Panel builders protect three-phase circuits with 10 x 38 mm cylindrical fuses. They need a three-pole fuse holder that mounts on the cabinet's rail and lets a maintenance electrician change the fuses without tools. The load is switched off first, but the supply may still be live. All three fuses must therefore disconnect together, and they must stay in the opened holder until taken out.

We make low-voltage switchgear, with our own toolroom, assembly and electrical test. Our suppliers cover machining, castings, plastics, ceramics, pressed and turned metal, springs, heat treatment and plating.

| Item | Target or limit |
|---|---|
| Volume | 100,000 a year |
| Works cost, without fuses | 5 euros at most |
| Mass, without fuses | 210 g at most |
| Rail | IEC 60715, 35 x 7.5 mm, lips 1 mm thick; width 35 ±0.3 mm |
| Pole pitch | 17.5 mm, as the neighbouring devices |
| Cabinet cover | window 46 mm high; back of cover 45 mm from rail's face |
| Overall height | 95 mm at most, also during removal |
| Rail's face to front, shut | 75 mm at most |
| Fuses | caps 10.3 ±0.1 mm across, 3 W each |
| Rating | 690 V AC, 32 A, 6 kV impulse; 100 kA as limited by the fuse |
| Terminal temperature | 70 K above 40 °C air at most |
| Insulation between poles and to rail | 8 mm through air, 10 mm over surfaces |
| Touch | 12 mm test finger reaches nothing live at any position |
| Cap to live contact once a finger can reach the fuse | 5.5 mm at least |
| Effort to open or shut all three | 60 N at most, one finger |
| Wires | 0.5 to 10 mm², or comb-bar pins 4 x 1.5 mm; size 2 cross bit, 1.2 N m |

# The design

### What the brief loads

Three loads shape the holder. One finger has to pull six fuse caps out of their contacts with no more than 60 N. A driver set to 1.2 N m tightens each terminal; on an M4 thread that gives 1.2 / (0.15 x 0.004) = 2,000 N. Each pole carries 32 A continuously, next to fuses that give off 9 W together.

### Three narrow poles

One housing 52.5 mm wide would need wire openings above and below, screw holes in front and a rail foot behind, all in different directions of draw. I divide it into three 17.5 mm poles, each of two shells moulded along the width. The whole side profile then lies in the draw, and only the scoop and an opening in each end of the base need slides.

The shells meet on the terminal screws' axis, 4.2 mm off the pole's middle. Screw holes and clamp pockets form half in each shell. The base is 12.95 mm deep and the cover 4.55 mm. The base's space beside each clamp stays empty.

### Tilting the fuses out

A straight drawer is the simple alternative. With 7 N on each upper jaw, 13 N on each lower and friction of 0.4, three poles need 3 x 0.4 x (14 + 26) = 48 N. With the largest caps this rises to about 73 N, which is too much.

A hinged carrier gives leverage. The finger pulls 41.2 mm above the pivot, while the caps are gripped 31.5 and 22.6 mm from it: 1.2 x (14 x 31.5 + 26 x 22.6) / 41.2 = 30 N, plus about 4 N for the detent. The largest caps bring this to about 49 N.

A handle standing 15 mm forward would put the front at 79 mm, beyond the 75 mm limit. A scoop in the nose's fixed roof lets the finger behind the carrier's front plate instead.

The fuse leans 15° forward. Upright on the same foot, its rear top corner would swing on a 43 mm radius and rise 24 mm above the rail's middle, through a roof whose inside is at 18.8 mm at most. Leaning, the radius is 37.5 mm and it passes.

The carrier stops at 50°. The fuse then still slopes 25° down toward its foot, so it stays in until drawn out. Snap beads hold both end positions. Two 2 x 16 mm pins tie the three carriers together.

### Gripping the caps

Each contact is one piece of silvered copper, 1 mm thick, from jaws to wire clamp, so no internal joint adds heat. Two jaws share the current: 32 / 10 = 3.2 A/mm² above, and about 3.4 A/mm² in the sloping lower jaws. The tail inside the clamp carries it all, at 32 / 4.8 = 6.7 A/mm², so the temperature test must measure there too. Bronze would be springier but conducts several times worse. Copper relaxes when warm, so a U of 1 mm stainless wire backs each pair of jaws.

The upper jaws are flared to the front. The lower cap moves almost lengthwise, so the lower jaws slope toward its end and are flared along their upper edges.

### Clamping the wire

A screw pressing straight on the wire would cut fine strands. I use a lift cage: the screw bears on a hardened plate and draws the cage's floor forward, squeezing the wire against the copper tail. The force closes through metal and not through plastic.

The opening is 5.2 x 5.5 mm and closes to 0.1 mm over 5.4 mm of travel. It takes a 10 mm² ferrule, a comb pin and the thinnest wire. The cost limit decides the cage: folded 1 mm steel strip, not a machined brass block. Its ends overlap to give 2 mm of thread. All six terminals use the same cage, plate and screw.

### Keeping live parts behind walls

The shells and carriers are flame-retardant PBT with 30 % glass. Behind the live metal, at the case's ends and under the nose, tongues on the cover reach 5.5 mm into the base, which makes the surface path there at least 2 x 5.5 = 11 mm. The carrier's round top runs 0.35 mm under the nose's roof and covers the fuse during the first part of the swing. A sleeve round the fuse and ribs in the shells guard the upper jaws.

### On and off the rail

A fixed hook reaches 2.65 mm behind the upper lip. One latch on the middle pole takes the lower lip. A lever long enough for fingers, say 15 mm below the 81 mm case, would exceed 95 mm. The latch has a screwdriver eye instead and hangs 2.5 mm below, or up to 3.4 mm once on the rail. It needs 2.35 mm of its 2.5 mm travel on the widest rail. A wedge in front of its tip takes up the rail's width tolerance.

### Tools for 100,000 a year

The volume pays for moulds and progressive dies. Shells and carriers have 0.5° draft and walls mostly 1.2 to 1.5 mm thick; the carriers are cored from both sides to keep the mass down. Contacts, cages and plates are stamped, screws and rivets cold-headed, and the backup springs formed from wire. The latch is glass-filled PA6; the coupling clips are unfilled PA6, which bends further. The end shell needs its own mould insert, but gives one closed outer side with the rivets moulded in.

The tie pins are bought to ISO 2338. Fuses are bought separately by the user.

### Putting it together

1. Push a backup spring over each contact, add cage and plate, and run in the screw.
2. Lay both terminal sets in the base. Set the carrier on its pivot open and swing it shut.
3. Add the cover, set two rivets and hot-stake two dowels.
4. Join the poles with four clips and two tie pins.
5. Slide the spring and latch onto the middle pole, then test.

### Where it stands against the brief

| Target | Verdict |
|---|---|
| Volume | met: every process suits 100,000 a year |
| Works cost | not costed: parts, plating and assembly have to be priced against the 5 euros before release |
| Mass | met: 185 g |
| Rail | met: hook and latch suit 34.7 to 35.3 mm, with only 0.15 mm of latch travel to spare on the widest, as drawn; the moulding tolerances have yet to be set against it |
| Pitch, cabinet cover | met: 17.5 mm; nose 44 mm high, shoulders at 44 mm |
| Height | met: 84.4 mm on the widest rail, 86 mm with the latch pulled |
| Front | met: 64 mm |
| Fuses | 10.2 to 10.4 mm caps fit; grip to be tested |
| Rating, temperature | to be tested |
| Insulation | to be tested: seam path 11 mm at the tongues, cage to rail 20 mm, neighbouring cages 10.3 mm apart; neighbouring backup springs are only 3.2 mm apart, with two closed walls between them |
| Touch | to be tested over the whole swing |
| Gap when a finger reaches the fuse | missed: estimated 4 to 5 mm at 28 to 30°; 5.5 mm comes at about 33° |
| Effort | missed with the largest caps: about 34 N to open and 50 N to shut, but some 50 x 49 / 34 = 72 N to shut on the largest caps; to be tested |
| Wires | opening and size 2 cross recess met; clamping missed under a single thick wire, by the sum below, and to be tested |

The lower jaws are short and stiff: their force may range from 4.3 to 22 N with cap and forming tolerances. The cage's floor bends under a single thick wire: (2,000 x 5.2 / 8) / (6 x 1² / 6) = 1,300 MPa, where DC01 yields at 280 MPa at most. That needs other strip, then a torque test. Wire mouths and screw holes are finger-proof only, and give shorter paths to the case's end faces and shoulders than the tongued seams do; their onward lengths to the rail and the next pole must be worked out against the 8 and 10 mm. The holder has no arc chute, so it must never be opened under load, and it has no lock of its own. Each carrier's front is to be pad-printed "Do not open under load" before assembly, which isn't in the model yet; that face lies along the mould's draw, so moulded letters would need a slide.

The model that follows has none of these changes yet, and all hold up its release:

1. Carry the nose's roof and the carriers' plates further forward, so that no finger reaches the fuse before 33°. The length has to be worked out: the limit leaves 75 - 64 = 11 mm, and the fuse must still draw out past the roof.
2. Make the lower jaws longer, and so softer, until the largest caps shut with 60 N at most. This takes room behind the fuse.
3. Make the cage of thicker or stronger strip, sized for 2,000 N on a single thick wire.

design.py (build123d, millimetres) builds the pieces and their assembly, and ends with product, the parts list, where each made piece names the folder of its shop programs. Its other words: bodies: what moves as one, the first standing still; joins: how the copies of a body hold; joints: a tree, each at 0 in the pose drawn; after: joints that move first; holds_by: the pair that keeps a setting, or hand, or load; stops: copies that meet at the end of a range; couples: gears, screws, belts and cables; followers: pushed along until they touch; springs: their two ends; order: each copy with the way it comes from, and how far; show: about six seconds of the product at work; stands: false if it is held, hung or bolted down; mounted: what a wall, door or bench holds; comes_out: pulls right out; limbs: a latch, tab or flap that bends as part of its piece; yearly: how many are made in a year; spec: the ratings, loads, sizes and flows of such a product; tools: tool points with their payload.

FILE: design.py
"""Three-pole rail-mounted holder for 10 x 38 fuses, 32 A 690 V."""
from functools import cache
from math import acos, asin, cos, degrees, radians, sin, tan

from build123d import *


# Places in a pole: x from its middle, y from the rail's face (the front is negative), z from the rail's middle.
# Shells and carrier are drawn as they lie in the mould: sketches in (y, z), extruded along x.
PITCH, HEIGHT, NOSE = 17.5, 81, 44
SHOULDER, FRONT, BACK = -44, -64, 5.5  # modular device of DIN 43880
WALL, RIB, DRAFT, PLAY, EDGE = 1.5, 1.2, 0.5, 0.25, 0.2
SIDE, TOP, NOSE_TOP = PITCH / 2, HEIGHT / 2, NOSE / 2
INSIDE = SIDE - WALL
GROOVE, MARKER, MARKER_X, GROOVE_DEEP = (23.5, 26.4), 27.5, 4.4, 1  # marker seat on each shoulder
SPARE_X, SPARE_Y = (1.7, 7.1), (-16.2, -10)  # mouth of the unused second terminal

# What holds shells and poles together
RIVET_AT, DOWEL_AT, DIMPLE_AT, CLIP_AT = (-15.5, 21.1), (-41.6, 38.5), (-40.3, 23.2), (-21.8, 20.7)
RIVET_D, RIVET_BORE, RIVET_ROLL_D, RIVET_SINK, STAKE_D = 2.5, 1.8, 3.8, 2.4, 2.1
RIVET_GRIP, RIVET_HEAD_D, RIVET_HEAD_H, RIVET_HOLLOW, BOSS_R, DOWEL_D, STAKE_H = 12, 4.2, 0.9, 1, 3.5, 1.5, 0.7
CLIP_W, CLIP_T, CLIP_BARB, CLIP_BAR = 5, 1.4, 0.45, 7.4
CLIP_SINK = 1.2  # recess round each coupling slot

# Foot for the top-hat rail 35 x 7.5 of IEC 60715
RAIL, RAIL_LIP, BACK_MARKS = 35.3 / 2, 1.2, (8.5, -3.5, -9.5)
HOOK_TIP, HOOK_TOP, NOTCH_Y, NOTCH_Z = (3.3, 15), 26, 3.1, (20.3, 23.4)
GUIDE, GUIDE_X, GUIDE_Y, NECK_X, NECK_Y = (-38.5, -28), 6.7, 3.2, 5.6, 1.5
NIB_W, NIB_H, NIB_L, NIB_Z = 1.3, 2.2, 3, -RAIL - 0.2
RECESS_Y, FINGER, CATCH = -5.7, (-2.4, -24.4), GUIDE[1] - WALL
LATCH_X, LATCH_TIP, LATCH_END, LATCH_TRAVEL = 8.6, -15.3, -43, 2.5
LATCH_RAMP = [(1.8, LATCH_TIP), (BACK, -19.2)]
LATCH_WEDGE = [(0, -18), (RAIL_LIP, -16.5)]  # the spring drives it against the rail's lower edge
LATCH_BED, LATCH_LIP, TONGUE_W, TONGUE_T = BACK - GUIDE_Y - 0.1, BACK - NECK_Y + 0.1, 4, 0.85
LIP_X, LIP_Z = (NECK_X + 0.2, GUIDE_X + PLAY), (GUIDE[0] + 0.5, GUIDE[1] - 0.5)
COIL_D, COIL_WIRE, COIL_L, COIL_Y = 3.2, 0.5, 9, 1.7

# Terminals
SCREW_X, SCREW_Z, ACCESS_D = -4.2, 31.6, 6.3  # the shells meet on the screws' axis
SCREW_D, SCREW_PITCH, SCREW_L, THREAD_END = 4, 0.7, 11, -1.1  # M4
HEAD_D, HEAD_H, HEAD_R, CROSS_W, CROSS_L, SLOT_DEEP = 6.7, 3.1, 1, 1, 4.4, 1.1
CROSS_DEEP, CROSS_CORE = 2.1, 2.8  # takes a size 2 bit of ISO 4757; only its core tapers
CROSS_CONE = [(CROSS_CORE / 2, HEAD_H), (1, HEAD_H - CROSS_DEEP), (0, HEAD_H - CROSS_DEEP - 0.4)]
MOUTH_Y = (-25, -18.2)  # takes 10 mm2 with a ferrule, or a comb pin 4 x 1.5
TAIL_Y, TAIL_W, TAIL_END, STRIP = MOUTH_Y[0] + 0.2, 4.8, 36.9, 1  # the tail stands proud of the mouth's wall
CAGE_L, CAGE_WINDOW, CAGE_R, CAGE_OPEN, CAGE_TRAVEL, APRON = 8, 5.2, STRIP / 2, 5.5, 5.4, 4.5
CAGE_W, CAGE_TOP, APRON_W = CAGE_WINDOW + 2 * STRIP, 2 * STRIP + 0.04, CAGE_WINDOW - 2 * CAGE_R
CAGE_H = CAGE_OPEN + 3 * STRIP + CAGE_R + CAGE_TOP
APRON_ROOT, GRIP_L, GRIP_W, GRIPS = CAGE_L / 2 - 2 * STRIP, 3, 0.5, (SCREW_Z - 2.2, SCREW_Z, SCREW_Z + 2.2)
APRON_LINE = [(STRIP / 2, 0), (STRIP / 2, (CAGE_L - STRIP) / 2), (-APRON, (CAGE_L - STRIP) / 2)]
# The cage's pocket is closest at its ends, which take the screw's torque along the seam and not across it
BAY_X, BAY_Y = CAGE_W / 2 + 0.15, (-41.2, TAIL_Y + CAGE_OPEN + STRIP)
BAY_Z, CHAMBER_END = (SCREW_Z - (CAGE_L + PLAY) / 2, SCREW_Z + (CAGE_L + PLAY) / 2), 26.1
PAD_L, EAR_L = TAIL_END - BAY_Z[0] - 0.15, 1.2

LAP, LAP_T, LAP_PLAY, LAP_Y, LAP_END = 5.5, 0.9, 0.15, -23.6, -11
END_LAPS, END_LAP_Z = [(-40, MOUTH_Y[0] - 0.05), (-17, -7.2)], 38.05
NOSE_LAP = [(-49, -20.45), (-42, -20.45), (-42, -26.1), (-41.1, -26.1), (-41.1, -21), (-41.5, -19.55), (-49, -19.55)]

# Fuse 10 x 38 of IEC 60269-2; it stands on FOOT and leans forward, so that it passes under the nose's roof
FUSE_L, CAP_D, CAP_L, FOOT, TILT = 38, 10.3, 10, (-34.4, -24.3), 15
ALONG_FUSE = Pos(*FOOT) * Rot(0, 0, TILT)

# Jaws and their springs; lengths are from the back of the tail
UPPER_JAW, UPPER_JAW_L, LOWER_JAW, LOWER_JAW_L = 9.1, 20.2, -19.9, 11.8
JAW_W, JAW_R, JAW_FLARE, JAW_FLARE_L, JAW_SLOPE, LEAD_W, LEAD_L, TOE = 5, 0.8, 25, 2, 18, 4, 1.5, 3.5
JAW_X, JAW_ROOT, BAR_X = (CAP_D + STRIP) / 2, STRIP + JAW_R, CAP_D / 2 - JAW_R
JAW_FREE = 0.5  # degrees that each jaw of half-hard strip is formed closer than it sits on the cap
WIRE_D, WIRE_R = 1, 2
WIRE_X = CAP_D / 2 + STRIP + WIRE_D / 2
UPPER_WIRE, UPPER_LEG, LOWER_WIRE, LOWER_LEG = UPPER_JAW, 19, -21.2, 11.5

# Carrier, and the nose's roof with the scoop that lets a finger behind the carrier's plate
PLATE, PLATE_X, CARRIER_FLOOR = FRONT + 1.4, SIDE - 0.15, -19.1
PIVOT, TIE_AT, LUG_R = (-57.3, -19.2), (-61, 2.8), 2.5
SCOOP_R, SCOOP_Y, SCOOP_DEEP, SCOOP_SLOPE = 13.5, -52, 1.3, 7
PIVOT_D, PIVOT_X, HUB_X, SWING, TIE_D, TIE_L = 3.2, 5, INSIDE - 0.15, 50, 2, 16
HEEL, SLEEVE_R, SLEEVE_FROM, SPINE_X, SPINE_TOP = (-7.2, -5.8), 6.7, 7.4, 4.4, 27  # about the fuse's foot
ROOF_R, ROOF_END, SLEEVE_REACH, GUARD_X, GUARD_Y = 38, 13, 27.2, 5.6, (-48.6, -47.6)
PEG_D, PEG_R, PEG_X, BEAD_R, ARM_T = 4, 14.5, 4, 1, 0.9  # stop peg and snap arms
SHUT_SNAP, OPEN_SNAP, STAY_SLOPE = 0.7, 0.55, -42
HEEL_R = (FOOT[0] - PIVOT[0]) * cos(radians(TILT)) + (FOOT[1] - PIVOT[1]) * sin(radians(TILT)) + HEEL[0]
PEG_ANGLE = degrees(asin((HEEL_R - PEG_D / 2) / PEG_R)) - TILT - SWING

LOW = (Align.CENTER, Align.CENTER, Align.MIN)


def rect(us, vs, mode=Mode.ADD):
    """A rectangle between two pairs of coordinates."""
    (u0, u1), (v0, v1) = sorted(us), sorted(vs)
    Polygon((u0, v0), (u1, v0), (u1, v1), (u0, v1), align=None, mode=mode)


def rects(us, vs, mode=Mode.ADD):
    """The same at both ends of the pole."""
    for end in (1, -1):
        rect(us, [end * v for v in vs], mode)


def both_ends(at):
    return Locations(at, (at[0], -at[1]))


def step(start, length, angle):
    """The point at a distance from start, leaning from the second axis toward the first."""
    return start[0] + length * sin(radians(angle)), start[1] + length * cos(radians(angle))


def level(x):
    """How far x lies from the shells' parting."""
    return abs(x - SCREW_X)


def drafted(amount, mode=Mode.ADD):
    """Extrudes the last sketch along Z with the mould's draft."""
    solids = []
    for prism in extrude(amount=amount, mode=Mode.PRIVATE).solids():
        root, *walls, _ = prism.faces().sort_by(Axis.Z, reverse=amount < 0)
        solids.append(prism.draft(walls, Plane(root.center(), z_dir=(0, 0, amount)), DRAFT))
    add(solids, mode=mode)


def round_corners(sketch):
    """Rounds every corner between two long straight walls."""
    walls = [edge for edge in sketch.edges().filter_by(GeomType.LINE) if edge.length > 2]
    fillet([v for v in sketch.vertices() if sum(v in edge.vertices() for edge in walls) == 2], 0.5)


def strip_section(points, thickness, radius):
    """Bent strip along a middle line, with that inside radius."""
    with BuildSketch() as section:
        with BuildLine():
            FilletPolyline(*points, radius=radius + thickness / 2)
        trace(line_width=thickness)
    return section.sketch


def tie_lug(grow=0):
    with BuildSketch() as lug:
        with Locations(TIE_AT):
            Circle(LUG_R + grow)
        upper, lower = step(TIE_AT, LUG_R + grow, 30), step(TIE_AT, LUG_R + grow, 150)
        Polygon(lower, upper, step(upper, 4.5, -60), step(lower, 4.5, -120), align=None)
    return lug.sketch


def laps(grow=0):
    """The cover's tongues; grown, their seats."""
    with BuildSketch() as tongues:
        rect((LAP_Y, LAP_Y + LAP_T), (-CHAMBER_END, CHAMBER_END))
        rects((LAP_Y, LAP_END), (CHAMBER_END - LAP_T, CHAMBER_END))
        for ys in END_LAPS:
            rects(ys, (END_LAP_Z, END_LAP_Z + LAP_T))
        Polygon(*NOSE_LAP, align=None)
        if grow:
            offset(amount=grow, kind=Kind.INTERSECTION)
    return tongues.sketch


def scoop(side):
    """The finger scoop, as it lies in a shell."""
    with BuildPart() as hollow:
        with Locations(Plane((SCOOP_Y, NOSE_TOP - SCOOP_DEEP + SCOOP_R, side * level(0)), x_dir=(0, 0, 1), z_dir=step((0, 0), 1, -90 - SCOOP_SLOPE))):
            Sphere(SCOOP_R, arc_size2=0, align=(Align.CENTER, Align.CENTER, Align.MAX))
            Cylinder(SCOOP_R, 15, align=LOW)
        split(bisect_by=Plane.XZ.offset(-NOSE_TOP - 0.5))
    return hollow.part


@cache
def shell_block(side, coupled):
    """The outside of a shell: side 1 is the base, -1 the cover."""
    depth = level(side * SIDE)
    with BuildPart() as block:
        with BuildSketch() as outline:
            Polygon((0, -TOP), (0, GUIDE[0]), (GUIDE_Y, GUIDE[0]), (GUIDE_Y, GUIDE[1]), (0, GUIDE[1]),
                    (0, RAIL), (RAIL_LIP, RAIL), HOOK_TIP, (BACK, HOOK_TIP[1]), (BACK, HOOK_TOP), (0, TOP),
                    (SHOULDER, TOP), (SHOULDER, NOSE_TOP), (FRONT, NOSE_TOP),
                    (FRONT, -NOSE_TOP), (SHOULDER, -NOSE_TOP), (SHOULDER, -TOP), align=None)
            fillet([v for v in outline.vertices() if abs(v.Y) == TOP], 0.6)
        drafted(depth)
        chamfer(block.faces().sort_by(Axis.Z)[-1].edges(), EDGE)
        with BuildSketch(Plane.XY.offset(level(side * GUIDE_X))) as recess:  # room for the latch's sides
            Polygon((RECESS_Y, -RAIL), (RECESS_Y, GUIDE[0]), (RECESS_Y - 1.2, -TOP - 0.5), (BACK, -TOP - 0.5),
                    (BACK, FINGER[1]), FINGER, (FINGER[0], -RAIL), align=None)
            fillet([v for v in recess.vertices() if v.Y > GUIDE[1]], 1.3)
        extrude(amount=depth, mode=Mode.SUBTRACT)
        with BuildSketch(Plane.XY.offset(level(side * NECK_X))):  # neck of the T guide
            rect((-0.2, NECK_Y), (-TOP, GUIDE[1] + 0.5))
        extrude(amount=depth, mode=Mode.SUBTRACT)
        if side < 0:
            with BuildSketch(Plane.XY.offset(depth)), both_ends(RIVET_AT):
                Circle(RIVET_ROLL_D / 2 + 0.5)
            extrude(amount=-RIVET_SINK, mode=Mode.SUBTRACT)
            with BuildSketch(Plane.XY.offset(depth)), both_ends(DOWEL_AT):
                Circle(STAKE_D / 2 + 0.05)
            extrude(amount=-STAKE_H, mode=Mode.SUBTRACT)
            with BuildSketch(Plane.XY.offset(depth)), both_ends(DIMPLE_AT):
                Circle(0.6)
            extrude(amount=-0.25, mode=Mode.SUBTRACT)
            with BuildSketch(Plane.XY.offset(BAY_X)):  # the thin edge beside each mouth is set back
                with Locations((sum(MOUTH_Y) / 2, -TOP)):
                    Trapezoid(11, 1.4, 45)
                mirror(about=Plane.XZ)
            extrude(amount=WALL, mode=Mode.SUBTRACT)
        elif coupled:  # room for the rivets' heads
            with BuildSketch(Plane.XY.offset(depth)), both_ends(RIVET_AT):
                Circle(RIVET_HEAD_D / 2 + 0.2)
            drafted(RIVET_SINK + RIVET_GRIP - PITCH, Mode.SUBTRACT)
        if coupled:
            with BuildSketch(Plane.XY.offset(depth)), both_ends(CLIP_AT):
                Rectangle(3, CLIP_BAR + 0.6)
            extrude(amount=-CLIP_SINK, mode=Mode.SUBTRACT)
    return block.part


def mouths(side):
    """Wire mouths, which narrow to the cage's window."""
    throat, neck = TAIL_Y + CAGE_TRAVEL, BAY_Z[1] + 0.4
    with BuildPart() as funnels:
        with BuildSketch():
            Polygon((MOUTH_Y[0], SCREW_Z), (throat, SCREW_Z), (throat, neck), (MOUTH_Y[1], TOP - 1),
                    (MOUTH_Y[1], TOP + 1), (MOUTH_Y[0], TOP + 1), align=None)
        drafted(CAGE_WINDOW / 2 if side > 0 else BAY_X)
        if side < 0:
            split(bisect_by=Plane((0, BAY_Z[1], CAGE_WINDOW / 2 - 0.1), z_dir=(0, *step((0, 0), 1, 158))))
        mirror(about=Plane.XZ)
    return funnels.part


def shell(side, coupled=True):
    """A shell with its open side down."""
    depth, floor = level(side * SIDE), level(side * INSIDE)
    on_floor = Plane.XY.offset(floor)
    bed, end, throat = TAIL_Y + 0.1, TOP - WALL, TAIL_Y + CAGE_TRAVEL
    slot, niche = (TAIL_Y - STRIP - 0.1, bed), BAY_Y[1] + APRON + 0.3
    toes = (UPPER_JAW - JAW_W / 2 - TOE, LOWER_JAW + JAW_W / 2 + TOE)
    with BuildPart() as part:
        add(shell_block(side, coupled))
        add(scoop(side), mode=Mode.SUBTRACT)
        with BuildSketch(mode=Mode.PRIVATE) as nose:  # its roof covers the fuse until it is dead, and leads it into the jaws
            with Locations(PIVOT):
                Circle(ROOF_R)
            rect((FRONT - 1, FOOT[0]), (WALL - NOSE_TOP, TOP), Mode.INTERSECT)
        with BuildSketch(mode=Mode.PRIVATE) as loft_room:
            rect((BAY_Y[0], bed), (ROOF_END + RIB, CHAMBER_END))
            rect((SHOULDER - 3, bed), (ROOF_END + RIB, NOSE_TOP - WALL))
            with Locations(PIVOT):
                Circle(ROOF_R + RIB, mode=Mode.SUBTRACT)
        with BuildSketch(mode=Mode.PRIVATE) as rear:  # rear chamber, walled off from all live metal
            Polygon((BAY_Y[1] + RIB, -end), (RECESS_Y - WALL, -end), (RECESS_Y - WALL, WALL - RAIL), (-WALL, WALL - RAIL),
                    (-WALL, RAIL + WALL), (NOTCH_Y - WALL, RAIL + WALL), (NOTCH_Y - WALL, BAY_Z[0] + 1.9),
                    (-1 - GROOVE_DEEP, end), (BAY_Y[1] + RIB, end), align=None)
            rect((LAP_Y + LAP_T, -10), (-CHAMBER_END, CHAMBER_END))
            rects((bed, BACK), (CHAMBER_END, BAY_Z[0]), Mode.SUBTRACT)  # floors of the unused terminal chambers
            rects((bed, niche + 1), (BAY_Z[1] - STRIP - 1.3, BAY_Z[1] + 1), Mode.SUBTRACT)
            with both_ends(RIVET_AT):
                Circle(BOSS_R, mode=Mode.SUBTRACT)
            if side < 0:
                add(laps(LAP_PLAY), mode=Mode.SUBTRACT)
                rects((bed, RIVET_AT[0] + 2.5), (RIVET_AT[1], CHAMBER_END), Mode.SUBTRACT)
            round_corners(rear)
        with BuildSketch():
            add([nose.sketch, loft_room.sketch])
            rect((BAY_Y[0], bed), (-CHAMBER_END, ROOF_END))  # fuse chamber
            rect((FRONT - 1, PIVOT[0] + 3), (-NOSE_TOP - 1, 0))
            for toe, way in zip(toes, (-1, 1)):
                rect((slot[0] - 1, bed), (toe - way * 1.8, toe + way * RIB), Mode.SUBTRACT)  # holds the contact's toe
            rects((END_LAPS[0][0], slot[0] - STRIP - RIB), (BAY_Z[1] + 1.1, end))
            if side > 0:  # leaves two ledges that guide the cage
                rects(BAY_Y, (BAY_Z[0] + RIB, BAY_Z[1] - RIB))
                rects((bed + 1, throat), (BAY_Z[1] + RIB, end))
                rects(END_LAPS[0], (END_LAP_Z - LAP_PLAY, end))
            else:
                add(laps(LAP_PLAY), mode=Mode.SUBTRACT)
            add(rear.sketch)
        drafted(floor, Mode.SUBTRACT)
        with BuildSketch():  # cage pocket, and the seats of the pressure plate's ears
            rects(BAY_Y, BAY_Z)
            rects((slot[0] - STRIP, TAIL_Y - STRIP + 0.1), (SCREW_Z, TAIL_END + 0.15))
        drafted(BAY_X, Mode.SUBTRACT)
        with BuildSketch():  # room for the tail's end and the cage's apron
            rects(slot, (SCREW_Z, TAIL_END + 0.15))
            rects((throat, niche), (BAY_Z[1] - STRIP - 0.3, BAY_Z[1]))
        drafted(CAGE_WINDOW / 2, Mode.SUBTRACT)
        with BuildSketch():  # slots for the contacts
            for start, way in zip(toes if side > 0 else (UPPER_JAW, LOWER_JAW), (1, -1)):
                rect(slot, (start - way * 0.15, way * (BAY_Z[0] + 0.05)))
        drafted((level(BAR_X) if side > 0 else TAIL_W / 2) + 0.1, Mode.SUBTRACT)
        add(mouths(side), mode=Mode.SUBTRACT)
        with BuildSketch(on_floor):  # the legs of each backup spring lie in grooves
            for z in (UPPER_WIRE, LOWER_WIRE):
                rect((bed - 7, bed + 0.5), (z - 1.7, z + 1.7))
        extrude(amount=WIRE_X - 0.15 - INSIDE)
        with BuildSketch():
            for z, leg in ((UPPER_WIRE, UPPER_LEG), (LOWER_WIRE, LOWER_LEG)):
                rect((TAIL_Y - leg, bed + 0.4), (z - 0.7, z + 0.7))
        drafted(floor + PLAY, Mode.SUBTRACT)
        with BuildSketch():  # the groove for its back ends at the bends, which leaves a wall to the clip's recess
            for z in (UPPER_WIRE, LOWER_WIRE):
                rect((bed, bed + WIRE_D + 0.1), (z - 0.7, z + 0.7))
        drafted(level(side * WIRE_X), Mode.SUBTRACT)
        for z in (SCREW_Z, -SCREW_Z):  # access holes, narrower inside than the screw's head
            with Locations(Plane((SHOULDER, z, 0), z_dir=(1, 0, 0))):
                Cone(ACCESS_D / 2, ACCESS_D / 2 - 0.25, 3, align=LOW, mode=Mode.SUBTRACT)
        with BuildSketch():  # seat of the carrier's plate; below the tie lug it is eased for the swing
            rect((FRONT - 1, PIVOT[0]), (-NOSE_TOP - 1, PIVOT[1]))
            with Locations(PIVOT):
                Circle(PIVOT[0] - PLATE - PLAY, mode=Mode.SUBTRACT)
            rect((FRONT - 1, PLATE + PLAY), (PIVOT[1], TIE_AT[1]))
            rect((FRONT - 1, PLATE), (TIE_AT[1], NOSE_TOP + 1))
            add(tie_lug(PLAY))
        extrude(amount=depth, mode=Mode.SUBTRACT)
        with BuildSketch():
            rects((SHOULDER - 1, SHOULDER + GROOVE_DEEP), GROOVE)
            if side > 0:
                rect((NOTCH_Y, BACK + 1), NOTCH_Z)  # notch behind the hook
        drafted(depth + 1, Mode.SUBTRACT)
        with BuildSketch():  # between the side walls the hook's back is cored, leaving two ribs
            rect((BACK - GROOVE_DEEP, BACK + 1), (0, NOTCH_Z[0] - RIB))
            Polygon((BACK - GROOVE_DEEP, HOOK_TOP), (BACK + 1, HOOK_TOP), (BACK + 1, end), (0.6 - GROOVE_DEEP, end), align=None)
            if side < 0:
                rect((NOTCH_Y, BACK + 1), NOTCH_Z)
        drafted(floor, Mode.SUBTRACT)
        with BuildSketch(on_floor):  # this rib keeps a finger from the upper jaws
            rect(GUARD_Y, (UPPER_JAW - 1, NOSE_TOP - 3))
        extrude(amount=GUARD_X - INSIDE)
        with BuildSketch(on_floor), Locations(PIVOT):
            Circle(PIVOT_D / 2)
        extrude(amount=PIVOT_X - INSIDE)
        chamfer(part.edges(Select.LAST).sort_by(Axis.Z)[0], 0.3)
        with BuildSketch(on_floor), Locations(step(PIVOT, PEG_R, PEG_ANGLE)):
            Circle(PEG_D / 2)
            Circle(PEG_D / 2 - RIB, mode=Mode.SUBTRACT)
        drafted(PEG_X - INSIDE)
        if coupled:
            with BuildSketch(on_floor):  # ledges for the clips' barbs
                rects((LAP_Y, RIVET_AT[0] - 2.6), (CLIP_AT[1] - 4.8, CHAMBER_END + 0.5))
            drafted(-level(-INSIDE))
            with BuildSketch(), both_ends(CLIP_AT):
                Rectangle(CLIP_T + 0.3, CLIP_W + (0.25 if side > 0 else 0.1))
            drafted(depth, Mode.SUBTRACT)
            with BuildSketch(), both_ends(RIVET_AT):
                Circle(RIVET_D / 2 + (0.15 if side > 0 else 0.08))
            drafted(depth, Mode.SUBTRACT)
    return part.part


def rivet_places():
    """Where the rivets lie in a base."""
    return [Pos(RIVET_AT[0], end * RIVET_AT[1], RIVET_SINK + RIVET_GRIP - level(-SIDE)) for end in (1, -1)]


def make_base_shell(coupled=True, staked=True):
    with BuildPart() as base:
        add(shell(1, coupled))
        with BuildSketch():
            add(laps(LAP_PLAY))
        drafted(LAP + PLAY, Mode.SUBTRACT)
        with BuildSketch():
            rect((0, BACK), (GUIDE[0] + WALL, CATCH))  # pocket for the latch's barb
            rect((RECESS_Y - 2, -WALL), (WALL - TOP, 2 - RAIL))
        drafted(level(-SCREW_X), Mode.SUBTRACT)
        with BuildSketch():
            rects((SHOULDER - 1, SHOULDER + GROOVE_DEEP), (NOSE_TOP, MARKER))
        drafted(level(MARKER_X), Mode.SUBTRACT)
        with BuildSketch(Plane.XY.offset(level(SPARE_X[0]))):
            rects(SPARE_Y, (TOP - 2 * WALL, TOP))
        extrude(amount=SPARE_X[1] - SPARE_X[0], mode=Mode.SUBTRACT)
        with BuildSketch():  # nib under the rail, so that the case can't be lifted off its hook
            Polygon((-WALL / 2, NIB_Z - NIB_L), (NIB_H, NIB_Z - NIB_L), (NIB_H, NIB_Z - 0.6), (RAIL_LIP, NIB_Z), (-WALL / 2, NIB_Z), align=None)
        extrude(amount=NIB_W)
        with BuildSketch(), both_ends(DOWEL_AT):
            Circle(DOWEL_D / 2)
        extrude(amount=STAKE_H - level(-SIDE))
        with BuildSketch(Plane.XY.offset(STAKE_H - level(-SIDE))), both_ends(DOWEL_AT):  # hot-staked flush with the cover
            Circle((STAKE_D if staked else DOWEL_D) / 2)
        extrude(amount=-STAKE_H * (1 if staked else (STAKE_D / DOWEL_D) ** 2))
    return base.part


def make_end_shell(staked=True):
    """Its side is closed, so the rivets' heads are moulded in."""
    with BuildPart() as end_shell:
        add(make_base_shell(False, staked))
        with Locations(rivet_places()):
            add(make_rivet(), mode=Mode.SUBTRACT)
    return end_shell.part


def make_cover_shell():
    with BuildPart() as cover:
        add(shell(-1))
        with BuildSketch():
            add(laps())
        drafted(-LAP)
        with Locations((0, 0, level(-SIDE))):
            with both_ends(DOWEL_AT):
                Hole(DOWEL_D / 2 + 0.05)
            with Locations(PIVOT):
                Hole(0.7)
        with BuildSketch(), Locations([(0, z) for z in BACK_MARKS]):  # shallow marks in the rail's seat
            Rectangle(0.8, 4.5)
        extrude(amount=3, mode=Mode.SUBTRACT)
        mirror(about=Plane.XY, mode=Mode.REPLACE)
    return cover.part


def fuse_bore():
    long = 70
    with BuildPart() as bore:
        with Locations(ALONG_FUSE * Rot(-90, 0, 0)):
            Cone(CAP_D / 2 + 0.15, CAP_D / 2 + 0.15 + long * tan(radians(DRAFT)), long, align=LOW)
    return bore.part


def bead(swing, side, snap):
    """A bead that lies against the stop peg at that swing: side 1 is outside the peg's path, and it reaches snap into it."""
    apart = PEG_D / 2 + BEAD_R
    radius = PEG_R + side * (apart - snap)
    return step(PIVOT, radius, PEG_ANGLE + swing + side * degrees(acos((PEG_R**2 + radius**2 - apart**2) / (2 * PEG_R * radius))))


SHUT_BEAD, OPEN_BEAD = bead(0, 1, SHUT_SNAP), bead(SWING, -1, OPEN_SNAP)


def carrier_side(front, floor, radius, heel):
    """What lies between the carrier's plate, floor, round top and heel."""
    with BuildSketch() as outline:
        with Locations(PIVOT):
            Circle(radius)
        rect((front, 0), (floor, TOP), Mode.INTERSECT)
        with Locations(ALONG_FUSE):
            rect((heel, TOP), (-TOP, HEIGHT), Mode.SUBTRACT)
    return outline.sketch


def make_carrier():
    """All but its plate."""
    half, hub, rim = INSIDE - PLAY, NOSE_TOP + PIVOT[1], ROOF_R - 0.35
    hollow = carrier_side(PLATE, CARRIER_FLOOR + WALL, rim - WALL, HEEL[0])
    with BuildPart() as carrier:
        with BuildSketch():  # the round top shuts the gap under the roof until the fuse comes out
            add(carrier_side(FRONT + 1, CARRIER_FLOOR, rim, HEEL[1]))
            Polygon((FRONT + 1, -NOSE_TOP), (PLATE + 0.2, -NOSE_TOP), (PLATE + 0.6, CARRIER_FLOOR), (FRONT + 1, CARRIER_FLOOR), align=None)
        drafted(half)
        with BuildSketch(Plane.XY.offset(half)) as coring:  # cored down to a middle web
            add(hollow)
            add(tie_lug(), mode=Mode.SUBTRACT)
            round_corners(coring)
        drafted(WALL / 2 - half, Mode.SUBTRACT)
        with BuildSketch(), Locations(PIVOT):
            Circle(hub)
        drafted(HUB_X)
        with BuildSketch() as windows:  # round the snap arms
            rect((SHUT_BEAD[0] - 2, 0), (SHUT_BEAD[1] - 2, SHUT_BEAD[1] + 2.2))
            rect((OPEN_BEAD[0] - 2.2, 0), (OPEN_BEAD[1] - 8, OPEN_BEAD[1] + 2))
            add(carrier_side(PLATE, CARRIER_FLOOR, rim, HEEL[0] - 0.1), mode=Mode.INTERSECT)
            round_corners(windows)
        extrude(amount=WALL / 2, mode=Mode.SUBTRACT)
        with BuildSketch():  # behind the stop pegs one bead keeps the carrier shut, the other open
            for centre, slope, out in ((SHUT_BEAD, 0, 1), (OPEN_BEAD, STAY_SLOPE, -1)):
                with Locations(Pos(*centre) * Rot(0, 0, slope)):
                    Circle(BEAD_R)
                    rect((0, PEG_R), (0, out * ARM_T))
            add(carrier_side(PLATE, CARRIER_FLOOR, rim, HEEL[0] + 0.5), mode=Mode.INTERSECT)
        drafted(half)
        with BuildSketch(Plane(ALONG_FUSE * Rot(-90, 0, 0)).offset(SLEEVE_FROM)):  # sleeve round the fuse
            Circle(SLEEVE_R)
            rect((HEEL[1] - 0.5, 0), (-PEG_X - 1, 0))
        sleeve = extrude(amount=FUSE_L, mode=Mode.PRIVATE)
        with Locations(PIVOT):  # it passes under the upper jaws
            reach = Cylinder(SLEEVE_REACH, half, align=LOW, mode=Mode.PRIVATE)
        add(sleeve & reach)
        with BuildSketch(), Locations(ALONG_FUSE):  # spine and foot pass between the jaws
            rect((0, SLEEVE_R), (0, SPINE_TOP))
            rect((-1, SLEEVE_R), (-RIB, 0))
        extrude(amount=SPINE_X)
        with BuildSketch() as plate:
            rect((FRONT, PLATE), (-NOSE_TOP, NOSE_TOP))
            fillet(plate.vertices().group_by(Axis.X)[0], 0.5)
        extrude(amount=PLATE_X)
        chamfer(carrier.faces().sort_by(Axis.Z)[-1].edges().sort_by(Axis.X)[:-1], EDGE)
        with BuildSketch(Plane.XY.offset(half)):
            add(tie_lug())
        extrude(amount=PLATE_X - half)
        with Locations((*TIE_AT, SIDE)):
            Hole(1.7, WALL)
        with Locations((*TIE_AT, SIDE - WALL)):
            CounterSinkHole(TIE_D / 2, TIE_D / 2 + 0.4, 1)
        with Locations((*TIE_AT, SIDE - TIE_L / 2 - 0.15)):  # blind; only its far end grips the tie pin
            Cone(TIE_D / 2 - 0.015, TIE_D / 2 + 0.025, TIE_L / 2, align=LOW, mode=Mode.SUBTRACT)
        with Locations((*PIVOT, WALL / 2)):
            Cone(PIVOT_D / 2 + 0.07, PIVOT_D / 2 + 0.14, half, align=LOW, mode=Mode.SUBTRACT)
        mirror(about=Plane.XY)
        add(fuse_bore(), mode=Mode.SUBTRACT)
    return carrier.part


UPPER_LINE = [(JAW_X, STRIP / 2), (JAW_X, UPPER_JAW_L), step((JAW_X, UPPER_JAW_L), JAW_FLARE_L, JAW_FLARE)]
LOWER_LINE = [(JAW_X, STRIP / 2), (JAW_X, LOWER_JAW_L)]
LEAD_LINE = [(JAW_X, -1), (JAW_X, 0.35), step((JAW_X, 0.35), LEAD_L, JAW_FLARE)]
JAW_DROP = (LOWER_JAW_L - JAW_ROOT) * tan(radians(JAW_SLOPE))


def bar_outline(jaw):
    """The flat part of a contact, from its toe to its tail's end, about the jaws' root; it is narrow only inside the cage."""
    way, edge = 1 if jaw > 0 else -1, JAW_W / 2
    neck, end = BAY_Z[0] - 0.15 - abs(jaw), TAIL_END - abs(jaw)
    x0, x1, toe = SCREW_X - TAIL_W / 2, SCREW_X + TAIL_W / 2, SCREW_X + 0.1
    points = [(toe, -edge - TOE), (BAR_X, -edge - TOE), (BAR_X, neck), (x1, neck), (x1, end), (x0, end),
              (x0, edge + STRIP), (-BAR_X, edge + STRIP), (-BAR_X, -edge), (toe, -edge)]
    return [(x, way * y) for x, y in points][::way]


def contact_bar(jaw):
    with BuildPart() as bar:
        with BuildSketch():
            Polygon(*bar_outline(jaw), align=None)
        extrude(amount=STRIP)
        with Locations(grip_places(jaw)):
            Box(GRIP_L, GRIP_W, 0.4, mode=Mode.SUBTRACT)
    return bar.part


def grip_places(jaw):
    """Coined grooves in the tail grip the wire."""
    return [(SCREW_X, (z if jaw > 0 else -z) - jaw) for z in GRIPS]


def jaws_section(line):
    return strip_section([(-x, z) for x, z in line[::-1]] + line, STRIP, JAW_R)


def make_upper_contact():
    """Jaws and tail in one piece of copper, as they sit on the cap, which comes in from the front."""
    with BuildPart() as contact:
        with BuildSketch(Plane.XZ):
            add(jaws_section(UPPER_LINE))
        extrude(amount=JAW_W / 2, both=True)
        add(contact_bar(UPPER_JAW))
    return contact.part


def make_lower_contact():
    """Its jaws slope down to the cap's end and are flared at their upper edges, where the cap comes in end first."""
    edge = JAW_W / 2
    with BuildPart() as contact:
        with BuildSketch(Plane.XZ):
            add(jaws_section(LOWER_LINE))
        extrude(amount=JAW_W + JAW_DROP, both=True)
        with BuildSketch(Plane.YZ):
            Polygon((-edge, 0), (edge, 0), (edge, JAW_ROOT), (edge - JAW_DROP, LOWER_JAW_L),
                    (-edge - JAW_DROP, LOWER_JAW_L), (-edge, JAW_ROOT), align=None)
        extrude(amount=SIDE, both=True, mode=Mode.INTERSECT)
        with BuildSketch(Pos(0, edge - JAW_DROP, LOWER_JAW_L) * Rot(JAW_SLOPE, 0, 0)):
            add(strip_section(LEAD_LINE, STRIP, JAW_R))
            mirror(about=Plane.YZ)
        extrude(amount=LEAD_W, dir=(0, *step((0, 0), -1, -JAW_SLOPE)))
        add(contact_bar(LOWER_JAW))
    return contact.part


def make_backup_spring(leg=LOWER_LEG):
    """A U of wire that presses the jaws together."""
    with BuildPart() as spring:
        with BuildLine(Plane.XZ):
            FilletPolyline((-WIRE_X, leg), (-WIRE_X, 0), (WIRE_X, 0), (WIRE_X, leg), radius=WIRE_R)
        with BuildSketch(Plane.XY.offset(leg)), Locations((-WIRE_X, 0)):
            Circle(WIRE_D / 2)
        sweep()
    return spring.part


def make_long_backup_spring():
    return make_backup_spring(UPPER_LEG)


def cage_line():
    """Middle line of the cage's strip, from the end of the inner lap to that of the outer."""
    x, floor, inner, outer = (CAGE_W - STRIP) / 2, STRIP / 2, CAGE_H - CAGE_TOP + STRIP / 2, CAGE_H - STRIP / 2
    return [(-APRON_W / 2 - 0.15, inner), (x, inner), (x, floor), (-x, floor), (-x, outer), (CAGE_W / 2, outer)]


def make_cage():
    """Lift cage of strip, tapped through its lapped ends; its apron shuts the mouth behind the rising floor."""
    with BuildPart() as cage:
        with BuildSketch():
            add(strip_section(cage_line(), STRIP, CAGE_R))
        extrude(amount=CAGE_L / 2, both=True)
        with Locations((0, 0, APRON_ROOT)):
            Box(CAGE_W, 2 * (STRIP + CAGE_R), CAGE_L, align=LOW, mode=Mode.SUBTRACT)
        with BuildSketch(Plane.YZ):
            add(strip_section(APRON_LINE, STRIP, CAGE_R))
        extrude(amount=APRON_W / 2, both=True)
        with BuildSketch(Plane.XZ.offset(-CAGE_H)):
            Circle(SCREW_D / 2)
        extrude(amount=CAGE_TOP + 1, mode=Mode.SUBTRACT)
    return cage.part


def pad_outline():
    right = [(TAIL_W / 2, -PAD_L), (TAIL_W / 2, -EAR_L), (CAGE_W / 2, -EAR_L), (CAGE_W / 2, 0)]
    return right + [(-x, y) for x, y in right[::-1]]


def make_pressure_plate():
    """Hardened, it spreads the load of the screw's tip; its ears pass the screwdriver's push to the shells."""
    with BuildPart() as plate:
        with BuildSketch():
            Polygon(*pad_outline(), align=None)
        extrude(amount=STRIP)
    return plate.part


def cross_outline():
    arm = [(CROSS_L / 2, -CROSS_W / 2), (CROSS_L / 2, CROSS_W / 2), (CROSS_W / 2, CROSS_W / 2)]
    return [(x * c - y * s, x * s + y * c) for c, s in ((1, 0), (0, 1), (-1, 0), (0, -1)) for x, y in arm]


def make_terminal_screw():
    with BuildPart() as screw:
        with BuildSketch(Plane.XZ) as profile:
            Polygon((0, -SCREW_L), (1.4, -SCREW_L), (SCREW_D / 2, 0.6 - SCREW_L), (SCREW_D / 2, THREAD_END), (1.8, THREAD_END),
                    (1.8, -0.2), (2, 0), (HEAD_D / 2, 0), (HEAD_D / 2, HEAD_H), *CROSS_CONE, align=None)
            fillet(profile.vertices().group_by(Axis.Y)[-1].sort_by(Axis.X)[-1], HEAD_R)
        revolve()
        with BuildSketch(Plane.XY.offset(HEAD_H)):
            Polygon(*cross_outline(), align=None)
        extrude(amount=-CROSS_DEEP, mode=Mode.SUBTRACT)
        with Locations((0, 0, HEAD_H)):
            Box(HEAD_D + 1, CROSS_W, 2 * SLOT_DEEP, mode=Mode.SUBTRACT)
    return screw.part


def rivet_profile(tube=0):
    """Head and hollow-ended shank, which stands out by tube before it is rolled over."""
    r, end, floor = RIVET_D / 2, -RIVET_GRIP - tube, RIVET_HOLLOW - RIVET_GRIP
    return [(0, floor + 0.3), (RIVET_BORE / 2, floor), (RIVET_BORE / 2, end), (r, end), (r, 0), (RIVET_HEAD_D / 2, 0),
            (RIVET_HEAD_D / 2, RIVET_HEAD_H - 0.3), (RIVET_HEAD_D / 2 - 0.3, RIVET_HEAD_H), (0, RIVET_HEAD_H)]


def make_rivet():
    """Semi-tubular rivet, its end rolled over on the cover."""
    roll = (RIVET_ROLL_D - RIVET_BORE) / 4
    with BuildPart() as rivet:
        with BuildSketch(Plane.XZ):
            with Locations((RIVET_BORE / 2 + roll, -RIVET_GRIP)):
                Circle(roll)
            rect((0, RIVET_ROLL_D), (-RIVET_GRIP, 0), Mode.SUBTRACT)
            Polygon(*rivet_profile(), align=None)
        revolve()
    return rivet.part


def make_coupling_clip():
    """Two barbed legs snap into each of two neighbouring poles; its ears fill the recesses and keep it midway."""
    ledge, edge, ear = level(-SIDE) + 0.2, CLIP_W / 2, CLIP_SINK - 0.05
    with BuildPart() as clip:
        with BuildSketch():
            Polygon((0, 0), (0.5, 0), (0.5, edge - 0.8), (ledge + 2, edge - 0.9), (ledge + 2, edge - 0.2),
                    (ledge + 0.4, edge + CLIP_BARB), (ledge, edge + CLIP_BARB), (ledge, edge), (0.5, edge),
                    (0.5, edge + 0.3), (ear, edge + 0.7), (ear, CLIP_BAR / 2), (0, CLIP_BAR / 2), align=None)
            mirror(about=Plane.XZ)
            mirror(about=Plane.YZ)
        extrude(amount=CLIP_T / 2, both=True)
    return clip.part


def make_rail_latch():
    """Drawn on its back: sketches in (x, z), extruded toward the front."""
    bed, high, slot, stop = LATCH_BED, BACK - 0.1, LIP_X[1], GUIDE[1] + LATCH_TRAVEL
    with BuildPart() as latch:
        with BuildSketch() as outline:
            rect((-LATCH_X, LATCH_X), (LATCH_END, LATCH_TIP))
            fillet(outline.vertices().group_by(Axis.Y)[0], 1)
        drafted(high)
        with BuildSketch(Plane.YZ):  # ramp and catch for the rail's lower lip; the low end with the eye
            Polygon(*[(z, BACK - y) for y, z in LATCH_RAMP], (LATCH_TIP, 0), align=None)
            Polygon(*[(z, BACK - y) for y, z in LATCH_WEDGE], (LATCH_TIP, BACK - RAIL_LIP), (LATCH_TIP, BACK), align=None)
            rect((LATCH_END, GUIDE[0] - 0.5), (BACK - NECK_Y, BACK))
        extrude(amount=SIDE, both=True, mode=Mode.SUBTRACT)
        with BuildSketch(Plane.XY.offset(high)):  # channel for the guide, spring seat, groove for the nib and a coring
            rect((-slot, slot), (LATCH_END - 1, stop))
            rect((-COIL_D / 2 - 0.2, COIL_D / 2 + 0.2), (stop, GUIDE[1] + COIL_L))
            rect((SCREW_X - 0.4, SCREW_X + NIB_W + 0.3), (stop, LATCH_TIP + 1))
            rect((3.2, slot), (stop + WALL, GUIDE[1] + COIL_L))
        drafted(bed - high, Mode.SUBTRACT)
        with BuildSketch():  # screwdriver eye; windows under the lips and round the tongue
            rect((-2.3, 2.3), (LATCH_END + 1.4, GUIDE[0] - 1))
            for side in (1, -1):
                rect([side * x for x in LIP_X], LIP_Z)
            rect((-TONGUE_W / 2 - 1, TONGUE_W / 2 + 1), LIP_Z)
        extrude(amount=high, mode=Mode.SUBTRACT)
        with BuildSketch(Plane.XY.offset(LATCH_LIP)):  # lips behind the T
            for side in (1, -1):
                rect([side * x for x in LIP_X], LIP_Z)
        extrude(amount=high - LATCH_LIP)
        with BuildSketch(Plane.YZ):  # the tongue's barb keeps the latch on its guide
            Polygon((LIP_Z[0], bed - TONGUE_T), (CATCH - 0.05, bed - TONGUE_T), (CATCH - 0.05, bed + 0.8), (CATCH - 0.6, bed + 0.8),
                    (CATCH - 2.4, bed), (LIP_Z[0], bed), align=None)
        extrude(amount=TONGUE_W / 2, both=True)
    return latch.part


def make_latch_spring():
    with BuildPart() as spring:
        Cylinder(COIL_D / 2, COIL_L, align=LOW)
        Hole(COIL_D / 2 - COIL_WIRE)
    return spring.part


def make_tie_pin():
    """Parallel pin ISO 2338."""
    with BuildPart() as pin:
        Cylinder(TIE_D / 2, TIE_L, align=LOW)
        chamfer(pin.edges().filter_by(GeomType.CIRCLE), 0.2)
    return pin.part


def make_fuse():
    with BuildPart() as fuse:
        with Locations((0, 0, (FUSE_L - CAP_L) / 2), (0, 0, (CAP_L - FUSE_L) / 2)):
            Cylinder(CAP_D / 2, CAP_L)
        Cylinder(CAP_D / 2 - 0.3, FUSE_L - CAP_L)
        rims = fuse.edges().filter_by(GeomType.CIRCLE).sort_by(Axis.Z)
        fillet([rims[0], rims[-1]], 0.7)
    return fuse.part


MIDDLE = -LATCH_END  # the rail's middle above the floor
POLES = (-PITCH, 0, PITCH)
ENDS = [(x, end) for x in POLES for end in (1, -1)]  # terminals 1 to 6
SEAMS = (-SIDE, SIDE)


def at(x, y, z):
    return [x, y, MIDDLE + z]


def sideways(x, y=0, z=0):
    return Pos(*at(x, y, z)) * Location(Plane.YZ)


def forward(x, y, z, end=1):
    return Pos(*at(x, y, z)) * Rot(90, 0, 90 - 90 * end)

if __name__ == "__main__":
    base, cover, carrier = make_base_shell(), make_cover_shell(), make_carrier()
    upper, lower, backup, long_backup = make_upper_contact(), make_lower_contact(), make_backup_spring(), make_long_backup_spring()
    cage, pad, screw = make_cage(), make_pressure_plate(), make_terminal_screw()
    rivet, clip, pin, fuse = make_rivet(), make_coupling_clip(), make_tie_pin(), make_fuse()
    assembly = Compound(children=[
        *[sideways(x + SCREW_X) * base for x in POLES[:2]],  # Base shell
        sideways(POLES[2] + SCREW_X) * make_end_shell(),  # End shell-1
        *[sideways(x + SCREW_X) * cover for x in POLES],  # Cover shell
        *[sideways(x) * carrier for x in POLES],  # Carrier
        *[forward(x, TAIL_Y, UPPER_JAW) * upper for x in POLES],  # Upper contact
        *[forward(x, TAIL_Y, LOWER_JAW) * lower for x in POLES],  # Lower contact
        *[forward(x, TAIL_Y + WIRE_D / 2, UPPER_WIRE) * long_backup for x in POLES],  # Long backup spring
        *[forward(x, TAIL_Y + WIRE_D / 2, LOWER_WIRE) * backup for x in POLES],  # Backup spring
        *[Pos(*at(x + SCREW_X, BAY_Y[1], end * SCREW_Z)) * Rot(0, 90 - 90 * end, 180) * cage for x, end in ENDS],  # Cage
        *[forward(x + SCREW_X, TAIL_Y - STRIP, end * TAIL_END, end) * pad for x, end in ENDS],  # Pressure plate
        *[forward(x + SCREW_X, TAIL_Y - 2 * STRIP - SCREW_L, end * SCREW_Z) * screw for x, end in ENDS],  # Terminal screw
        *[sideways(x - SIDE + RIVET_SINK + RIVET_GRIP, RIVET_AT[0], end * RIVET_AT[1]) * rivet for x, end in ENDS],  # Rivet
        *[forward(x, CLIP_AT[0], end * CLIP_AT[1]) * clip for x in SEAMS for end in (1, -1)],  # Coupling clip
        *[sideways(x - TIE_L / 2, *TIE_AT) * pin for x in SEAMS],  # Tie pin
        forward(0, BACK, 0) * make_rail_latch(),  # Rail latch-1
        Pos(*at(0, COIL_Y, GUIDE[1])) * make_latch_spring(),  # Latch spring-1
        *[Pos(*at(x, *step(FOOT, FUSE_L / 2, -TILT))) * Rot(TILT, 0, 0) * fuse for x in POLES],  # Fuse
    ])

BASES = {1: "Base shell-1", 2: "Base shell-2", 3: "End shell-1"}
TERMINALS = {n: (f"{'Upper' if end > 0 else 'Lower'} contact-{(n + 1) // 2}", x + SCREW_X, end) for n, (x, end) in enumerate(ENDS, 1)}


def put(way, travel, *copies):
    return {"put": list(copies), "from": way, "travel": travel}


def fuse_way(swing):
    return [0, *step((0, 0), 1, -TILT - swing)]


def terminal_steps(n):
    name, _, end = TERMINALS[n]
    spring = f"{'Long backup' if end > 0 else 'Backup'} spring-{(n + 1) // 2}"
    return {"group": f"terminal {n}", "steps": [
        {"put": [name]}, put([0, 1, 0], 25, spring), put([0, 0, end], 15, f"Cage-{n}"),
        put([0, 0, end], 15, f"Pressure plate-{n}"), put([0, -1, 0], 15, f"Terminal screw-{n}")]}


def pole_steps(n):
    """Each terminal goes into the base by itself; the carrier is set on its pivot open, and swung shut."""
    top, bottom, left = 2 * n - 1, 2 * n, [-1, 0, 0]
    rivets = [f"Rivet-{top}", f"Rivet-{bottom}"]
    works = [
        terminal_steps(top), put(left, 20, f"@terminal {top}"), terminal_steps(bottom), put(left, 20, f"@terminal {bottom}"),
        {"group": f"carrier {n}", "steps": [{"put": [f"Carrier-{n}"]}, put(fuse_way(0), 55, f"Fuse-{n}")]},
        put(left, 25, f"@carrier {n}") | {"turn": {"at": at(0, *PIVOT), "axis": [1, 0, 0], "angle": SWING}},
        put(left, 15, f"Cover shell-{n}")]
    if n == len(POLES):
        return {"group": f"pole {n}", "steps": [{"put": rivets}, put([1, 0, 0], 20, BASES[n]), *works]}
    return {"group": f"pole {n}", "steps": [{"put": [BASES[n]]}, *works, put([1, 0, 0], 20, *rivets)]}


def made(folder, material, finish, **more):
    return {"folder": folder, "material": material, "finish": finish, **more}


CASE = "PBT-GF30 V0", "#eceeea plastic"
M4 = {"d": SCREW_D, "pitch": SCREW_PITCH}
product = {
    "name": "Three-pole holder for 10 x 38 cylindrical fuses",
    "yearly": 100000,
    "pieces": {
        "Base shell": made("base_shell", *CASE, set=True),
        "End shell": made("end_shell", *CASE, set=True),
        "Cover shell": made("cover_shell", *CASE),
        "Carrier": made("carrier", *CASE),
        "Upper contact": made("upper_contact", "copper ETP", "silver"),
        "Lower contact": made("lower_contact", "copper ETP", "silver"),
        "Backup spring": made("backup_spring", "stainless spring steel 301", "stainless steel", flexible=True),
        "Long backup spring": made("long_backup_spring", "stainless spring steel 301", "stainless steel", flexible=True),
        "Cage": made("cage", "steel DC01", "zinc steel",
                     threads=[{"male": False, **M4, "from": [0, CAGE_H, 0], "to": [0, CAGE_H - CAGE_TOP, 0]}]),
        "Pressure plate": made("pressure_plate", "steel C45", "zinc steel"),
        "Terminal screw": made("terminal_screw", "bolt steel 23MnB4", "zinc steel",
                               threads=[{"male": True, **M4, "from": [0, 0, -SCREW_L], "to": [0, 0, THREAD_END]}]),
        "Rivet": made("rivet", "cold-heading steel C10C", "zinc steel", set=True),
        "Coupling clip": made("coupling_clip", "PA6 V0", CASE[1]),
        "Rail latch": made("rail_latch", "PA6-GF30", "white plastic"),
        "Latch spring": made("latch_spring", "spring steel", "spring steel"),
        "Tie pin": {"bought": f"ISO2338 {TIE_D}x{TIE_L}"},
        "Fuse": {"bought": "cylindrical fuse 10x38 32 A 690 V", "material": "steatite", "finish": "silver", "grams": 8},
    },
    "bodies": {
        "frame": list(BASES.values()),
        "carriers": [f"Carrier-{n}" for n in BASES] + ["Tie pin-1", "Tie pin-2"],
        "latch": ["Rail latch-1"],
        **{f"fuse {n}": [f"Fuse-{n}"] for n in BASES},
        **{f"screw {n}": [f"Terminal screw-{n}"] for n in TERMINALS},
        **{f"cage {n}": [f"Cage-{n}"] for n in TERMINALS},
    },
    "joins": [
        *[[f"Rivet-{n}", f"Cover shell-{(n + 1) // 2}", "stake"] for n in TERMINALS],
        *[["End shell-1", f"Rivet-{n}", "overmould"] for n in (5, 6)],
        *[[base, f"Cover shell-{n}", "stake"] for n, base in BASES.items()],
        *[[f"Tie pin-{n}", f"Carrier-{n + k}", "press"] for n in (1, 2) for k in (0, 1)],
        *[[f"Coupling clip-{2 * n - k}", wall, "snap"] for n in (1, 2) for k in (0, 1) for wall in (BASES[n], f"Cover shell-{n + 1}")],
    ],
    "joints": [
        # In all three poles beads behind the stop pegs hold the carriers shut and open
        {"name": "open", "type": "hinge", "on": "frame", "moves": "carriers", "at": at(0, *PIVOT), "axis": [1, 0, 0],
         "range": [0, SWING], "holds_by": ["Carrier-2", "Base shell-2"]},
        {"name": "latch", "type": "slide", "on": "frame", "moves": "latch", "at": at(0, COIL_Y, GUIDE[1]), "axis": [0, 0, -1],
         "range": [0, LATCH_TRAVEL]},
        # A fuse that is let go slides back to the carrier's foot
        *[{"name": f"fuse {n}", "type": "slide", "on": "carriers", "moves": f"fuse {n}", "at": at(x, *FOOT), "axis": fuse_way(0),
           "range": [0, 48], "after": {"open": SWING}, "comes_out": True, "holds_by": "hand"} for n, x in enumerate(POLES, 1)],
        *[{"name": f"screw {n}", "type": "hinge", "on": "frame", "moves": f"screw {n}", "at": at(x, BAY_Y[0], end * SCREW_Z),
           "axis": [0, 1, 0], "range": [0, 360 * CAGE_TRAVEL / SCREW_PITCH]} for n, (_, x, end) in TERMINALS.items()],
        *[{"name": f"cage {n}", "type": "slide", "on": "frame", "moves": f"cage {n}", "at": at(x, TAIL_Y, end * SCREW_Z),
           "axis": [0, -1, 0], "range": [0, CAGE_TRAVEL]} for n, (_, x, end) in TERMINALS.items()],
    ],
    "couples": [{"follows": f"cage {n}", "drive": f"screw {n}", "ratio": SCREW_PITCH / 360,
                 "between": [f"Cage-{n}", f"Terminal screw-{n}"]} for n in TERMINALS],
    "stops": [
        {"joint": "open", "at": 0, "between": ["Carrier-2", "Base shell-2"]},
        {"joint": "open", "at": SWING, "between": ["Carrier-2", "Base shell-2"]},
        {"joint": "latch", "at": 0, "between": ["tongue", "Base shell-2"]},
        {"joint": "latch", "at": LATCH_TRAVEL, "between": ["Rail latch-1", "Base shell-2"]},
        *[{"joint": f"fuse {n}", "at": 0, "between": [f"Fuse-{n}", f"Carrier-{n}"]} for n in BASES],
        *[{"joint": f"cage {n}", "at": end, "between": [f"Cage-{n}", other]} for n, (name, _, _) in TERMINALS.items()
          for end, other in ((0, BASES[(n + 1) // 2]), (CAGE_TRAVEL, name))],
    ],
    "limbs": [
        *[{"name": f"snap arm {n}", "of": f"Carrier-{n}",
           "box": [[SHUT_BEAD[0] - 1.3, SHUT_BEAD[1] - 1.3, -SIDE], [SHUT_BEAD[0] + 10, SHUT_BEAD[1] + 1.3, SIDE]],
           "at": at(x, SHUT_BEAD[0] + 10, SHUT_BEAD[1] + ARM_T / 2), "axis": [-1, 0, 0], "range": [0, 4.5]} for n, x in enumerate(POLES, 1)],
        *[{"name": f"stay arm {n}", "of": f"Carrier-{n}",
           "box": [[OPEN_BEAD[0] - 1.3, OPEN_BEAD[1] - 6, -SIDE], [OPEN_BEAD[0] + 4.5, OPEN_BEAD[1] + 1.2, SIDE]],
           "at": at(x, OPEN_BEAD[0] + 4.5, OPEN_BEAD[1] - 4.65), "axis": [1, 0, 0], "range": [0, 5.5]} for n, x in enumerate(POLES, 1)],
        {"name": "tongue", "of": "Rail latch-1", "box": [[-2.5, LIP_Z[0] + 0.2, 0], [2.5, CATCH + 0.5, 4]],
         "at": at(0, BACK - LATCH_BED + TONGUE_T / 2, LIP_Z[0] + 0.2), "axis": [-1, 0, 0], "range": [0, 5]},
    ],
    "followers": [{"joint": f"{arm} {n}", "between": [f"{arm} {n}", wall], "toward": -1}
                  for n, wall in BASES.items() for arm in ("snap arm", "stay arm")],
    "springs": [{"copy": "Latch spring-1", "from": ["frame", at(0, COIL_Y, GUIDE[1])], "to": ["latch", at(0, COIL_Y, GUIDE[1] + COIL_L)]}],
    "order": [
        pole_steps(3), {"put": ["@pole 3"]}, put([-1, 0, 0], 15, "Coupling clip-3", "Coupling clip-4", "Tie pin-2"),
        pole_steps(2), put([-1, 0, 0], 20, "@pole 2"), put([-1, 0, 0], 15, "Coupling clip-1", "Coupling clip-2", "Tie pin-1"),
        pole_steps(1), put([-1, 0, 0], 20, "@pole 1"), put([0, 1, 0], 10, "Latch spring-1"),
        {"put": ["Rail latch-1"], "path": [[0, 0, 12], [0, 10, 0]]},
    ],
    "show": [
        {"move": {"open": SWING}, "seconds": 1.2},
        {"move": {"fuse 3": 45}, "seconds": 1},
        {"move": {"fuse 3": 0}, "seconds": 1},
        {"move": {"open": 0}, "seconds": 1.2},
        {"move": {f"screw {n}": 1080 for n in TERMINALS}, "seconds": 1.2},
        {"move": {"latch": LATCH_TRAVEL}, "seconds": 0.4},
        {"move": {"latch": 0}, "seconds": 0.3},
    ],
    "stands": False,
    "mounted": list(BASES.values()),
    "spec": {
        "mates": [["Base shell-2", "DIN foot"], ["Upper contact-2", "holder 10x38"],
                  *[[f"Cage-{n}", "comb terminal", at(x, sum(MOUTH_Y) / 2, end * TOP), [0, 0, end]]
                    for n, (_, x, end) in TERMINALS.items()]],
        "swap": {"pull": fuse_way(SWING), "grip": "Fuse-2", "release": "open", "live": False, "tools": False},
        # The 100 kA is prospective and holds only as the fuses cut it off; 9 of the 11 W are theirs
        "volts": 690, "amps": 32, "hz": 50, "ka": 100, "bil_kv": 6, "watts_lost": 11, "ip": 20,
        "work": [{"drive": "screw 1", "by": "hand", "out": "cage 1", "travel": CAGE_TRAVEL, "newtons": 2000}],
        "loads": [{"joint": "open", "newtons": 50}, {"joint": "screw 1", "newton_metres": 1.2}],
        "grams": 185 + 3 * 8,  # with its fuses
        "size": [3 * PITCH, BACK - FRONT, TOP + MIDDLE],
    },
}
